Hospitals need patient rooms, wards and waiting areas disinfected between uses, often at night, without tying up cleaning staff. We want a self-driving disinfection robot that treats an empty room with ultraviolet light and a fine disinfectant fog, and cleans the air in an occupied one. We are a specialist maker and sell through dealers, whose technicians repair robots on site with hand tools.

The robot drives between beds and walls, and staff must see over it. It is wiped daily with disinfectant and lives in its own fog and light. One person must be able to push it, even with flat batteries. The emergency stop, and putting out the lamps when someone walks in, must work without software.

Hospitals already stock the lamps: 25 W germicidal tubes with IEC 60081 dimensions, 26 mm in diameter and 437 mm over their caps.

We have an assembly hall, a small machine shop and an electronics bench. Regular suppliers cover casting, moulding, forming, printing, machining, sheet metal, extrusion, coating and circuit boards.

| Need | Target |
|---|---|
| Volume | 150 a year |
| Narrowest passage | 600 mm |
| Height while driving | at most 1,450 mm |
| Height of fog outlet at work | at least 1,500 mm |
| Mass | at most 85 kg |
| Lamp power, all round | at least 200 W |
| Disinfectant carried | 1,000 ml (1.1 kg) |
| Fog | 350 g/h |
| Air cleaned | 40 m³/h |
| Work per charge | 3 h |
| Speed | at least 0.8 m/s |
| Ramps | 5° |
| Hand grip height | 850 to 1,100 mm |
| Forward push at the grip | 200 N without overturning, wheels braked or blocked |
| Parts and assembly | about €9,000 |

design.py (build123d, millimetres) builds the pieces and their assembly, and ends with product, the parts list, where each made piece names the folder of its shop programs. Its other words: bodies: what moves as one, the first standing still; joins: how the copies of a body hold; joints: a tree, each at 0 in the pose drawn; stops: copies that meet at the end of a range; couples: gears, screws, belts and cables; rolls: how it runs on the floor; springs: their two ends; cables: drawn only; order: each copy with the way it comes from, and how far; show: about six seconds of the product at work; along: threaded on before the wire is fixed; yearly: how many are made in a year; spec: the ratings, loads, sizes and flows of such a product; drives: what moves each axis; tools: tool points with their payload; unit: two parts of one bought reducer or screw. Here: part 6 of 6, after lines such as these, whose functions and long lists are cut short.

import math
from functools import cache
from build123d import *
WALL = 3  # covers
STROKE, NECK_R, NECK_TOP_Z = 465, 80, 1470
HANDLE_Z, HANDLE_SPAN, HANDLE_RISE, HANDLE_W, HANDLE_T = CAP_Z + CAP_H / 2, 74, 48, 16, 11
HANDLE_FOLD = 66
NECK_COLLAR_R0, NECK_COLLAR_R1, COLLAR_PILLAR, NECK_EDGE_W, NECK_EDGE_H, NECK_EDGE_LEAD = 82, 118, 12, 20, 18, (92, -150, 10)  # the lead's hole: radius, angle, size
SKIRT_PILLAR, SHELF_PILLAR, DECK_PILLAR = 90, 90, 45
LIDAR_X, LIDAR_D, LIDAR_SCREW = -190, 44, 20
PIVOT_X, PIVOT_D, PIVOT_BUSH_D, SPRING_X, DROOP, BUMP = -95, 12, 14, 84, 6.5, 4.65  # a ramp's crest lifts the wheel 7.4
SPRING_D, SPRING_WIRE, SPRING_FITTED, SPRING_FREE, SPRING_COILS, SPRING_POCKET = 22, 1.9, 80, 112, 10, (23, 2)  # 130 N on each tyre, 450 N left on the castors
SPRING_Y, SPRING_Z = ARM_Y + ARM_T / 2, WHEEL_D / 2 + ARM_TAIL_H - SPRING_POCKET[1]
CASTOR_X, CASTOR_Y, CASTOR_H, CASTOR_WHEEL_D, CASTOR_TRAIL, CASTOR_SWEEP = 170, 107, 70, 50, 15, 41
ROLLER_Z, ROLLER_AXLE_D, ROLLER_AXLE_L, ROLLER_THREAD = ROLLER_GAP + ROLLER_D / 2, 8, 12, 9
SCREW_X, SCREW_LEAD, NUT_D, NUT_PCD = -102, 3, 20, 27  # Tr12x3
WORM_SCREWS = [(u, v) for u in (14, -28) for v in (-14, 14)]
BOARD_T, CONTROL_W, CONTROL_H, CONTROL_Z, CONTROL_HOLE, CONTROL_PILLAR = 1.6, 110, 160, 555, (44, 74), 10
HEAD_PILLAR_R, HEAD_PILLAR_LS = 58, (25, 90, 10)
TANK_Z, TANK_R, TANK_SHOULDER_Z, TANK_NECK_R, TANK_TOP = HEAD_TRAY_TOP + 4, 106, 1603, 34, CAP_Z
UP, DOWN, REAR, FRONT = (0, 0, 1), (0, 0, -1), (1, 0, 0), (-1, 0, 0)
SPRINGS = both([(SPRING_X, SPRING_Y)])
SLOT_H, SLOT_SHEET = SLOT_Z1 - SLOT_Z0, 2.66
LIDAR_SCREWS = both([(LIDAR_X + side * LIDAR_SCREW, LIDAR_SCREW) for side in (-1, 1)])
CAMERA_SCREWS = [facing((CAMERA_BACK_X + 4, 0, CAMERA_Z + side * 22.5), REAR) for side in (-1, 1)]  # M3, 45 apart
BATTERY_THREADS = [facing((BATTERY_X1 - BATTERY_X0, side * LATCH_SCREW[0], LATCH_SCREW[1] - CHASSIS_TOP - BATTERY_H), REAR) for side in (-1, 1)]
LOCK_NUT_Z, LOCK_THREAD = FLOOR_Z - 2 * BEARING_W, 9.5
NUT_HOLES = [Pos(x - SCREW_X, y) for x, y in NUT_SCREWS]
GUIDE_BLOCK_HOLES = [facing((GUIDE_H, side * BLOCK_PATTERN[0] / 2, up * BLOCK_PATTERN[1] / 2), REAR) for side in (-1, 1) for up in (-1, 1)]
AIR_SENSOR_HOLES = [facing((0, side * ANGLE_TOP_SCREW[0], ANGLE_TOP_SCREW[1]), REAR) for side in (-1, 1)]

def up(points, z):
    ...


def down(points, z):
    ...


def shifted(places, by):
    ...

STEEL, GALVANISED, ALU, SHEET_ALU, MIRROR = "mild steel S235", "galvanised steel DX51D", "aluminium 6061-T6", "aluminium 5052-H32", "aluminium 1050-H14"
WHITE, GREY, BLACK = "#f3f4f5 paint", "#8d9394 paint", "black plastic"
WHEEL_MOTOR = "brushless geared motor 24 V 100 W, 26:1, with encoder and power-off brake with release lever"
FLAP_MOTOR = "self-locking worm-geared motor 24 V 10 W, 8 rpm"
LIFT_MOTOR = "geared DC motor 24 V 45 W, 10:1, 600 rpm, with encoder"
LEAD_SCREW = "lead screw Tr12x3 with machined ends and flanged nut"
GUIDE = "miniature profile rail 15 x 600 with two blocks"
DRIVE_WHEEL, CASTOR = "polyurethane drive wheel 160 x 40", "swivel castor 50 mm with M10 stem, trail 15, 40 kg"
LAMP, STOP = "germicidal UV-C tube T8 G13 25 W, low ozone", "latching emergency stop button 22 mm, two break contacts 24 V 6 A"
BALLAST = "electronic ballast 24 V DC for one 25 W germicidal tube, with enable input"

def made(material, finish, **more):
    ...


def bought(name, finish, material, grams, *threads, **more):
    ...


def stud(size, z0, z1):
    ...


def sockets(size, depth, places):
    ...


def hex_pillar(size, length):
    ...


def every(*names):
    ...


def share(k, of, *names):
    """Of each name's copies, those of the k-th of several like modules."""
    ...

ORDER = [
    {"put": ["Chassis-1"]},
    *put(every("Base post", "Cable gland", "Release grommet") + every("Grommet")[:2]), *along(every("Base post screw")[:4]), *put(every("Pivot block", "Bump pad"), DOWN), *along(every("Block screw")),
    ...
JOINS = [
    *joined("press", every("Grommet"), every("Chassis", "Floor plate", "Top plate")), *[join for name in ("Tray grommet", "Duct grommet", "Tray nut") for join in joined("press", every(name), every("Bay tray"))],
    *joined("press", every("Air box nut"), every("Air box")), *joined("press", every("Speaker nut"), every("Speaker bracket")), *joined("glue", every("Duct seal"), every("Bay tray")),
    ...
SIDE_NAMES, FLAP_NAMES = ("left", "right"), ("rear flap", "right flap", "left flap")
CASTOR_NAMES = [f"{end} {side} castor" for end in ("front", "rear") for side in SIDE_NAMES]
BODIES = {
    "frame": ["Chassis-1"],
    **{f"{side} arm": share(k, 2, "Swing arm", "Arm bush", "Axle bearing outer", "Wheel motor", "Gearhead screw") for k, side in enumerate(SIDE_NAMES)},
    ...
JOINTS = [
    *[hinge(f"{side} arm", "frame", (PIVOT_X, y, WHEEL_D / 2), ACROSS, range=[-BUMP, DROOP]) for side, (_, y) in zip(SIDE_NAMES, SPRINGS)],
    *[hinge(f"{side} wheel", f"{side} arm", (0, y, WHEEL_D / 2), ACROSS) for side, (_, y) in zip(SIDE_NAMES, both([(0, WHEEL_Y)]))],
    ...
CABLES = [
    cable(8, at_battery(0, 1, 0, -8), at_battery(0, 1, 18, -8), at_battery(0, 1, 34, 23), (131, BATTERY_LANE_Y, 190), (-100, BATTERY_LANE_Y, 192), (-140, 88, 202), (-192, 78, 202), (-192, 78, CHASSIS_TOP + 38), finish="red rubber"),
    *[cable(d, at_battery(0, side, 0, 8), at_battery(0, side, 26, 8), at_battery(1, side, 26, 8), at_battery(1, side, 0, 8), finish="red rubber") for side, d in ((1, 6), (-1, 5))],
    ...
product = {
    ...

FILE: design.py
    "pieces": {name: entry if "bought" in entry else {"folder": name.lower().replace(" ", "_"), **entry} for name, entry in {
        "Chassis": made(STEEL, "dark grey paint"),
        "Grommet": bought("rubber grommet for a 31 mm hole in 5 mm", "black rubber", "rubber EPDM", 2),
        "Release grommet": bought("rubber grommet for a 12 mm hole in 5 mm", "black rubber", "rubber EPDM", 0.6),
        "Cable gland": {"bought": "GLAND M12"},
        "Base post": made(ALU, "aluminium"),
        "Base post screw": {"bought": "ISO4762 M6x16"},
        "Pivot block": made(ALU, "aluminium"),
        "Block screw": {"bought": "ISO4762 M6x16"},
        "Bump pad": bought("self-adhesive rubber bump pad 20 x 4", "black rubber", "rubber EPDM", 1.3),
        "Swing arm": made(ALU, "anodised aluminium"),
        "Arm bush": bought("flanged polymer bush 12 x 14 x 10", "dark grey plastic", "acetal (POM)", 1),
        "Pivot screw": bought("shoulder screw ISO 7379 12 x 50, M10", "blackened steel", "steel", 70, stud(10, 0, -16)),
        "Axle bearing outer": {"bought": "BEARING 6805"},
        "Axle bearing inner": {"bought": "BEARING 6805"},
        "Axle spacer": made("steel C45", "blackened steel"),
        "Axle": made("steel C45", "blackened steel"),
        "Circlip": bought("circlip DIN 471 25 x 1.2", "blackened steel", "spring steel", 2, flexible=True),
        "Wheel motor": bought(WHEEL_MOTOR, "black paint", "steel", 1650),
        "Wheel motor shaft": bought(WHEEL_MOTOR, "steel", "steel", 35),
        "Axle set screw": {"bought": "ISO4026 M4x10"},
        "Gearhead screw": {"bought": "ISO4762 M5x16"},
        "Wheel centre": bought(DRIVE_WHEEL, "aluminium", "aluminium", 400),
        "Tyre": bought(DRIVE_WHEEL, "light grey rubber", "TPU", 250),
        "Wheel screw": {"bought": "ISO4762 M5x16"},
        "Suspension spring": made("spring steel", "steel"),
        "Spring cup": made(ALU, "anodised aluminium"),
        "Cup screw": {"bought": "ISO4762 M4x8"},
        "Droop rod": {"bought": "ROD M6x150"},
        "Rod nut": {"bought": "ISO4032 M6"},
        "Droop washer": bought("large washer ISO 7093 M6", "zinc steel", "steel", 3),
        "Droop nut": {"bought": "ISO7040 M6"},
        "Castor post": made(ALU, "aluminium"),
        "Castor screw": {"bought": "ISO10642 M6x16"},
        "Castor stem": bought(CASTOR, "zinc steel", "steel", 50, stud(10, CASTOR_H, CASTOR_H + 15)),
        "Castor fork": bought(CASTOR, "zinc steel", "steel", 90),
        "Castor wheel": bought(CASTOR, "grey rubber", "TPU", 50),
        "Outrigger": made(ALU, "aluminium"),
        "Outrigger screw": {"bought": "ISO4762 M5x25"},
        "Outrigger roller": bought("plain-bore acetal roller 20 x 11 for an 8 mm axle, 50 kg", BLACK, "acetal (POM)", 4),
        "Roller screw": bought("socket shoulder screw 8 x 12, M6 x 9, class 10.9, with thread lock", "blackened steel", "steel", 12, stud(6, 0, -ROLLER_THREAD)),
        "Battery": bought("LiFePO4 battery module 25.6 V 25 Ah for parallel use, with protection circuit, thermistor, remote switch input and one-way charge input", "#2a4f8f plastic", "ABS", 5750, *sockets(5, 9, BATTERY_THREADS)),
        "Battery latch": made(SHEET_ALU, "aluminium"),
        "Latch screw": {"bought": "ISO4762 M5x10"},
        "Battery strap": made(GALVANISED, "zinc steel"),
        "Angle": made(GALVANISED, "zinc steel"),
        "Battery screw": {"bought": "ISO7380 M4x6"},
        "Wheel driver": bought("two-channel brushless servo driver 24 V, 2 x 15 A peak, with brake outputs and CAN", "black paint", "aluminium", 380),
        "Dock receiver": bought("infrared docking receiver 5 V", BLACK, "ABS", 25),
        "Converter": bought("DC-DC converter 24 V to 12 V 10 A", "aluminium", "aluminium", 260),
        "Contactor": bought("DC contactor 50 A, coil 24 V 4 W", BLACK, "PBT-GF30 V0", 220),
        "Fuse block": bought("electronic fuse block 32 V, self-resetting: 25 A, 3 x 5 A and 2 x 7.5 A", BLACK, "PBT-GF30 V0", 110),
        "Unit screw": {"bought": "ISO4762 M4x8"},
        "Drop sensor": bought("infrared time-of-flight floor sensor 5 V, two-wire bus", BLACK, "ABS", 6),
        "Drop sensor screw": {"bought": "ISO7380 M4x6"},
        "Cover post": made(ALU, "aluminium"),
        "Cover post screw": {"bought": "ISO4762 M4x12"},
        "Shelf pillar": hex_pillar(4, SHELF_PILLAR),
        "Lidar shelf": made(SHEET_ALU, WHITE),
        "Lidar": bought("scanning lidar 270 deg 10 m, 12 V 2 W", BLACK, "PC", 130, *sockets(3, 7, up([(x - LIDAR_X, y) for x, y in LIDAR_SCREWS], 0))),
        "Lidar screw": {"bought": "ISO7380 M3x8"},
        "Slot wall": made(SHEET_ALU, "dark grey paint"),
        "Roof pillar": hex_pillar(4, SLOT_H),
        "Slot roof": made(SHEET_ALU, "dark grey paint"),
        "Roof screw": {"bought": "ISO7380 M4x10"},
        "Floor plate": made(STEEL, "dark grey paint"),
        "Flap bush": bought("flanged polymer bush 16 x 18 x 5.5", "dark grey plastic", "acetal (POM)", 1),
        "Flap motor": bought(FLAP_MOTOR, "zinc steel", "zinc", 340, *sockets(4, 8, up(WORM_SCREWS, 0))),
        "Flap motor shaft": bought(FLAP_MOTOR, "steel", "steel", 10),
        "Flap motor screw": {"bought": "ISO4762 M4x10"},
        "Screw housing": made(ALU, "anodised aluminium"),
        "Screw bearing outer": {"bought": "BEARING 608"},
        "Screw bearing inner": {"bought": "BEARING 608"},
        "Housing screw": {"bought": "ISO4762 M4x12"},
        "Lead screw": bought(LEAD_SCREW, "stainless steel", "stainless steel 304", 470, stud(8, LOCK_NUT_Z + 1, LOCK_NUT_Z - LOCK_THREAD)),
        "Lead nut": bought(LEAD_SCREW, "bronze", "phosphor bronze", 60, *sockets(3, 5, NUT_HOLES)),
        "Bearing nut": bought("nylon-insert lock nut DIN 985 M8 x 1", "zinc steel", "steel", 5, *sockets(8, 8, [Pos(0, 0, 8)])),
        "Coupling": bought("clamp-type beam coupling 19 x 25, bores 6 and 8", "aluminium", "aluminium", 15),
        "Lift motor": bought(LIFT_MOTOR, "zinc steel", "steel", 520),
        "Lift motor shaft": bought(LIFT_MOTOR, "steel", "steel", 10),
        "Buffer": bought("polyurethane buffer 15 x 12, 90 Shore A, with M4 stud", "black rubber", "TPU", 4, stud(4, 0, -5)),
        "End sensor": bought("inductive sensor M8 x 1, 24 V, NPN, 3 mm on all metals", "nickel", "brass", 12, stud(8, 0, 30)),
        "Sensor nut": {"bought": "ISO4035 M8x1"},
        "Terminal block": bought("plug-in terminal block, 10 ways, 160 V 8 A", "grey plastic", "PA6 V0", 25),
        "Terminal screw": {"bought": "ISO7380 M4x8"},
        "Loom clip": bought("nylon P-clip 13 mm", "white plastic", "PA6", 1),
        "Spiral clip": bought("nylon P-clip 8 mm", "white plastic", "PA6", 1),
        "Clip screw": {"bought": "ISO7380 M4x8"},
        "Cable rod": made(ALU, "aluminium"),
        "Cable rod screw": {"bought": "ISO4762 M5x16"},
        "Brake release": bought("twist-lock pull knob with M10 bush and 450 mm Bowden cable", "#c0281e plastic", "PA6", 60, stud(10, 0, -14)),
        "Speaker bracket": made(GALVANISED, "zinc steel"),
        "Speaker nut": {"bought": "CLINCH M3"},
        "Speaker bracket screw": {"bought": "ISO7380 M4x6"},
        "Speaker": bought("loudspeaker 57 mm, 8 ohm 3 W", BLACK, "steel", 70),
        "Speaker screw": {"bought": "ISO7380 M3x5"},
        "Body post": made(ALU, "aluminium"),
        "Body post screw": {"bought": "ISO4762 M6x16"},
        "Lift spine": made(ALU, "aluminium"),
        "Spine screw": {"bought": "ISO4762 M5x16"},
        "Datum pin": {"bought": "ISO2338 4x10"},
        "Guide rail": bought(GUIDE, "steel", "steel", 630),
        "Guide block": bought(GUIDE, "steel", "steel", 59, *sockets(3, 5, GUIDE_BLOCK_HOLES)),
        "Guide screw": {"bought": "ISO4762 M3x12"},
        "Carriage cheek": made(ALU, "aluminium"),
        "Carriage screw": {"bought": "ISO4762 M3x16"},
        "Top plate": made(STEEL, "dark grey paint"),
        "Top bearing outer": bought("flanged ball bearing F608-2RS", "steel", "steel", 9),
        "Top bearing inner": bought("flanged ball bearing F608-2RS", "steel", "steel", 4),
        "Rail anchor": made(ALU, "aluminium"),
        "Anchor screw": {"bought": "ISO4762 M4x30"},
        "Deck pillar": hex_pillar(4, DECK_PILLAR),
        "Computer": bought("fanless industrial computer 12 V 25 W with wireless, CAN, inertial unit and audio amplifier", "black paint", "aluminium", 950),
        "Computer screw": {"bought": "ISO4762 M4x10"},
        "Board pillar": hex_pillar(3, CONTROL_PILLAR),
        "Control board": made("FR4", "green"),
        "Board screw": {"bought": "ISO7380 M3x6"},
        "Bay tray": made(GALVANISED, "zinc steel"),
        "Cable guard": bought("self-adhesive aluminium cable cover 44 x 12, 350 long", "aluminium", "aluminium", 90),
        "Tray grommet": bought("rubber grommet for a 31 mm hole in 1.5 mm", "black rubber", "rubber EPDM", 1),
        "Duct grommet": bought("silicone grommet for a 4.5 mm hole in 1.5 mm", "white rubber", "silicone", 0.1),
        "Duct seal": bought("self-adhesive closed-cell foam tape 12 x 3", "black rubber", "foam", 1),
        "Tray nut": {"bought": "CLINCH M3"},
        "Air box nut": {"bought": "CLINCH M3"},
        "Tray screw": {"bought": "ISO7380 M4x10"},
        "Ballast": bought(BALLAST, "aluminium", "aluminium", 100),
        "Plasma cell": bought("plasma air-cleaning cell with its high-voltage supply, 24 V 8 W", "grey plastic", "PBT-GF30 V0", 160),
        "Cell baffle": made("foam", "black rubber"),
        "Bay unit screw": {"bought": "ISO7380 M3x5"},
        "Air box": made(GALVANISED, "zinc steel"),
        "Air box screw": {"bought": "ISO7380 M3x5"},
        "Air fan": bought("fan 80 x 25, 24 V 6 W, 175 Pa", BLACK, "PBT-GF30", 110),
        "Finger guard": bought("wire finger guard 80 mm", "chrome", "steel", 16),
        "Air fan screw": {"bought": "ISO4762 M3x35"},
        "Filter frame": made("PA12", "white plastic"),
        "Frame seal": bought("self-adhesive soft foam tape 3 x 3", "white rubber", "foam", 1),
        "Filter": bought("pleated F7 fine-dust filter cassette 94 x 84 x 28 with felt edge", "white paper", "felt", 35),
        "Dust sensor": bought("PM2.5 sensor 5 V 0.5 W", "#3f6fb0 plastic", "ABS", 45, *sockets(3, 6, AIR_SENSOR_HOLES)),
        "Gas sensor": bought("hydrogen peroxide, temperature and humidity sensor 5 V", "grey plastic", "ABS", 50, *sockets(3, 6, AIR_SENSOR_HOLES)),
        "Air sensor screw": {"bought": "ISO7380 M3x6"},
        "Sensor angle screw": {"bought": "ISO7380 M4x6"},
        "Flap plate": made(ALU, "anodised aluminium"),
        "Flap spine": made(ALU, "aluminium"),
        "Flap spine screw": {"bought": "ISO4762 M4x16"},
        "Lower pivot": made("stainless steel 303", "stainless steel"),
        "Upper pivot": made("stainless steel 303", "stainless steel"),
        "Collar screw": {"bought": "ISO4762 M3x12"},
        "Set screw": {"bought": "ISO4026 M4x10"},
        "Stop pin": {"bought": "ISO2338 6x24"},
        "Flag screw": {"bought": "ISO4762 M5x6"},
        "Flap reflector": made(MIRROR, "polished aluminium"),
        "Reflector screw": {"bought": "ISO7380 M4x8"},
        "Lead grommet": bought("silicone grommet for a 4.5 mm hole in 1 mm", "white rubber", "silicone", 0.1),
        "Pivot liner": bought("flanged insulating bush 7 x 8 x 30", "white plastic", "PTFE", 1),
        "Lamp holder": bought("snap-in lamp holder G13 with spring contacts, UV-stable, 250 V 2 A", "white plastic", "PBT-GF30 V0", 14, *sockets(3, 7.5, down([(0, 0)], 0))),
        "Flap holder screw": {"bought": "ISO7380 M3x6"},
        "Lamp tube": bought(LAMP, "clear", "glass", 60),
        "Lamp cap": bought(LAMP, "aluminium", "aluminium", 5),
        "Flap": made(SHEET_ALU, WHITE),
        "Flap cleat": made(ALU, "anodised aluminium"),
        "Cleat screw": {"bought": "ISO10642 M4x16"},
        "Neck floor": made(ALU, "anodised aluminium"),
        "Cheek screw": {"bought": "ISO4762 M5x20"},
        "Lead nut screw": {"bought": "ISO4762 M3x14"},
        "Neck post": made(ALU, "aluminium"),
        "Neck post screw": {"bought": "ISO4762 M6x20"},
        "Neck reflector": made(MIRROR, "polished aluminium"),
        "Neck ballast": bought(BALLAST + ", for 70 C", "aluminium", "aluminium", 100),
        "Neck ballast screw": {"bought": "ISO7380 M3x6"},
        "Neck ballast nut": {"bought": "ISO4032 M3"},
        "Neck holder screw": {"bought": "ISO4762 M3x16"},
        "Neck crown": made(ALU, "anodised aluminium"),
        "Neck tube": made(SHEET_ALU, WHITE),
        "Neck plug": made("PA12", WHITE),
        "Neck screw": {"bought": "ISO7380 M4x10"},
        "Bowl pillar": hex_pillar(4, HEAD_PILLAR_LS[0]),
        "Bowl": made("ABS", WHITE),
        "Bowl grommet": bought("split silicone sealing grommet for a 5 mm cable and a 24 mm hole in 3 mm", "white rubber", "silicone", 3),
        "Hatch ledge": made("PA12", "white plastic"),
        "Head hatch": made("PA12", WHITE),
        "Hatch screw": {"bought": "TAPPING 2.9x9.5", "finish": "blackened steel"},
        "Light band": made("acrylic", "#e6dfd0 plastic"),
        "Head light": bought("self-adhesive LED strip, amber, 24 V 5 W", "white plastic", "silicone", 25),
        "Head pillar": hex_pillar(4, HEAD_PILLAR_LS[1]),
        "Fog board": made("FR4", "green"),
        "Tray pillar": hex_pillar(4, HEAD_PILLAR_LS[2]),
        "Head tray": made(SHEET_ALU, "anodised aluminium"),
        "Head tray screw": {"bought": "ISO7380 M4x8"},
        "Fog fan": bought("sealed fan 40 x 20, 24 V 2 W", BLACK, "PBT-GF30", 28),
        "Fog fan screw": {"bought": "ISO4762 M3x25"},
        "Tank pad": {"bought": "FOOT 12x4"},
        "Level sensor": bought("capacitive liquid level sensor, self-adhesive, 5 V", "white plastic", "ABS", 5),
        "Reservoir": made("HDPE", "white plastic"),
        "Lid stay": made("PA12", "white plastic"),
        "Stay screw": {"bought": "ISO7380 M3x8"},
        "Lid": made("ABS", WHITE),
        "Filler seal": bought("FKM sealing grommet 68 x 76 for a 3 mm wall", "white rubber", "rubber FKM", 12),
        "Lid screw": {"bought": "TAPPING 2.9x13"},
        "Atomiser seat": made("HDPE", "white plastic"),
        "Seat seal": {"bought": "ORING 22.5x1.5", "material": "rubber FKM"},
        "Atomiser socket": bought("sealed two-pole miniature socket for a 5 mm hole, 125 V 1 A", BLACK, "PBT-GF30", 0.3),
        "Wick": bought("polyester felt wick 8 x 108 in a stiff pointed sleeve", "white plastic", "felt", 2),
        "Port seal": bought("FKM sealing grommet 8 x 11 for a 3 mm wall", "black rubber", "rubber FKM", 0.6),
        "Head grommet": bought("split silicone grommet for a 12 mm hole in 3 mm", "white rubber", "silicone", 0.6),
        "Head seal": bought("self-adhesive closed-cell foam tape 16 x 4", "black rubber", "foam", 6),
        "Atomiser disc": bought("ultrasonic mesh atomiser 16 mm, 110 kHz 2 W, 316L, in an FKM gasket", "stainless steel", "stainless steel 316", 2),
        "Nozzle": made("HDPE", "white plastic"),
        "Cap": made("HDPE", "white plastic"),
        "Cap seal": {"bought": "ORING 58x3", "material": "rubber FKM"},
        "Handle": made("PA12", "#a9acb8 paint"),
        "Handle washer": bought("wave spring washer 5.3 x 10, free height 1.2, 40 N at 0.5", "stainless steel", "stainless spring steel 301", 0.1, flexible=True),
        "Handle screw": bought("stainless shoulder screw 5 x 10, M4", "stainless steel", "stainless steel 304", 4, stud(4, 0, -8)),
        "Skirt pillar": hex_pillar(4, SKIRT_PILLAR),
        "Skirt": made("ABS", WHITE),
        "Skirt washer": {"bought": "ISO7089 M4"},
        "Skirt screw": {"bought": "ISO4762 M4x10", "finish": "zinc steel"},
        "Sensor band": made("acrylic", BLACK),
        "Waist ring": made("ABS", WHITE),
        "Sonar": bought("ultrasonic range sensor 40 kHz, 5 V, in a beaded rubber grommet", BLACK, "TPE", 12),
        "Charging contacts": bought("two-pole sprung charging contact block 30 V 20 A", "blackened steel", "PA6-GF30", 45),
        "Floor light": bought("self-adhesive LED strip, blue-violet, 24 V 7 W", "#6a5cff plastic", "silicone", 35),
        "Safety edge": bought("self-adhesive pressure-sensitive safety edge 24 x 11, 500 long", "black rubber", "rubber EPDM", 110),
        "Shoulder": made("ABS", WHITE),
        "Body shell": made("ABS V0", WHITE),
        "Radar": bought("self-adhesive presence radar 24 GHz, 150 deg, 8 m, 24 V 1 W, with break contact", BLACK, "ABS", 12),
        "Rating plate": made(SHEET_ALU, "grey anodised aluminium"),
        "Console": made("ABS", GREY),
        "Shell rib": made("ABS", "white plastic"),
        "Console bridge": made("PA12", "white plastic"),
        "Camera bracket": made("PA12", "white plastic"),
        "Camera": bought("stereo depth camera, USB 5 V 2 W", BLACK, "aluminium", 72, *sockets(3, 6, shifted(CAMERA_SCREWS, -4))),
        "Camera screw": {"bought": "ISO7380 M3x8"},
        "Console screw": {"bought": "TAPPING 2.9x13", "finish": "blackened steel"},
        "Status light": bought("snap-in indicator light 22 mm, green, 24 V", "#9fe0cf plastic", "PC", 12),
        "Hood": made("PA12", WHITE),
        "Stop button": bought(STOP, "#c0281e plastic", "PA6", 30, stud(22, 0, -20)),
        "Stop contacts": bought(STOP, BLACK, "PA6", 35, *sockets(22, 18, [Pos(0, 0, -WALL)])),
        "Power button": bought("snap-in illuminated power button 25 mm, 24 V", "stainless steel", "PC", 20),
        "Push rail": made(ALU, "#dcdde0 paint"),
        "Rail end screw": {"bought": "ISO10642 M5x30", "finish": "blackened steel"},
        "Rail middle screw": {"bought": "ISO10642 M3x30", "finish": "blackened steel"},
        "Service cover": made("ABS", WHITE),
        "Port well": made("PA12", "white plastic"),
        "Main switch": {"bought": "SWITCH rocker"},
        "Charging socket": bought("snap-in charging socket 16 mm, 30 V 10 A", BLACK, "PA6", 12),
        "Cover screw": {"bought": "ISO10642 M3x10", "finish": "blackened steel"},
        "Port lid": made("PA12", WHITE),
        "Port magnet": {"bought": "MAGNET 8x3"},
        "Filter panel": made("ABS", WHITE),
        "Panel pull": made("PA12", WHITE),
        "Sensor hatch": made("ABS", WHITE),
        "Panel rib": made("ABS", "white plastic"),
        "Panel magnet": {"bought": "MAGNET 8x3"},
        "Neck collar": made(SHEET_ALU, "anodised aluminium"),
        "Neck edge": bought("self-adhesive pressure-sensitive safety edge 20 x 18, 580 long, carbon black, with break contact at 25 N", "black rubber", "rubber EPDM", 120),
        "Collar pillar": hex_pillar(4, COLLAR_PILLAR),
        "Deck": made("ABS", WHITE),
        "Deck screw": {"bought": "ISO7380 M4x10"},
    }.items()},
    "bodies": BODIES,
    "joins": JOINS,
    "joints": JOINTS,
    "stops": [{"joint": "lift", "at": 0, "between": ["Neck floor-1", "Buffer-3"]}, {"joint": "lift", "at": -STROKE, "between": ["Carriage cheek-1", "Buffer-1"]},
              *[{"joint": "handle", "at": side * HANDLE_FOLD, "between": ["Handle-1", "Cap-1"]} for side in (-1, 1)],
              *[{"joint": f"{side} arm", "at": at, "between": [f"Swing arm-{k + 1}", f"{stop}-{k + 1}"]} for k, side in enumerate(SIDE_NAMES) for at, stop in ((-BUMP, "Bump pad"), (DROOP, "Droop washer"))]],
    "couples": [{"follows": "lift screw", "drive": "lift", "ratio": -360 / SCREW_LEAD, "between": ["Lead screw-1", "Lead nut-1"], "unit": True}],
    "springs": [{"copy": f"Suspension spring-{k + 1}", "from": [f"{side} arm", (*SPRINGS[k], SPRING_Z)], "to": ["frame", (*SPRINGS[k], SPRING_Z + SPRING_FITTED)]} for k, side in enumerate(SIDE_NAMES)],
    "rolls": {"along": FRONT, "wheels": [[f"{side} wheel", f"Tyre-{k + 1}"] for k, side in enumerate(SIDE_NAMES)] + [[name + " wheel", f"Castor wheel-{k + 1}"] for k, name in enumerate(CASTOR_NAMES)]},
    "drives": [*[{"joint": f"{side} wheel", "by": share(k, 2, "Wheel motor", "Wheel motor shaft"), "rated": 6.5, "peak": 15, "speed": 650, "brake": True} for k, side in enumerate(SIDE_NAMES)],
               *[{"joint": name, "by": share(k, 3, "Flap motor", "Flap motor shaft"), "rated": 1.5, "peak": 2.5, "speed": 48, "brake": True} for k, name in enumerate(FLAP_NAMES)],
               {"joint": "lift", "by": ["Lift motor-1", "Lift motor shaft-1"], "rated": 300, "peak": 600, "speed": 30, "brake": True}],  # flaps and lift have no brake: their worms and screw lock themselves
    "tools": [{"on": "Reservoir-1", "at": (0, 0, TANK_SHOULDER_Z), "payload_kg": 1.1}],
    "cables": CABLES,
    "order": ORDER,
    "show": [{"move": {"lift": -STROKE}, "seconds": 1.2}, {"move": {"roll": 600}, "seconds": 1.2}, {"move": {"lift": 0}, "seconds": 1.2}, {"move": {name: 180 for name in FLAP_NAMES}, "seconds": 1},
             {"light": True, "seconds": 0.6}, {"move": {"roll": 1000}, "seconds": 1.2}, {"light": False, "move": {name: 0 for name in FLAP_NAMES}, "seconds": 1}],
    "spec": {"size": [None, None, HANDLE_Z + HANDLE_RISE + HANDLE_T / 2], "grams": 72000,
             "volts": 25.6, "watts": 400, "run_hours": 3, "loads": [{"on": "Push rail-1", "newtons": 200, "way": FRONT}],  # the rail's strength
             "hot": {copy: 45 for copy in every("Atomiser disc", "Wick")}},  # nothing is heated: the discs and the wicks' tips only run warm
}
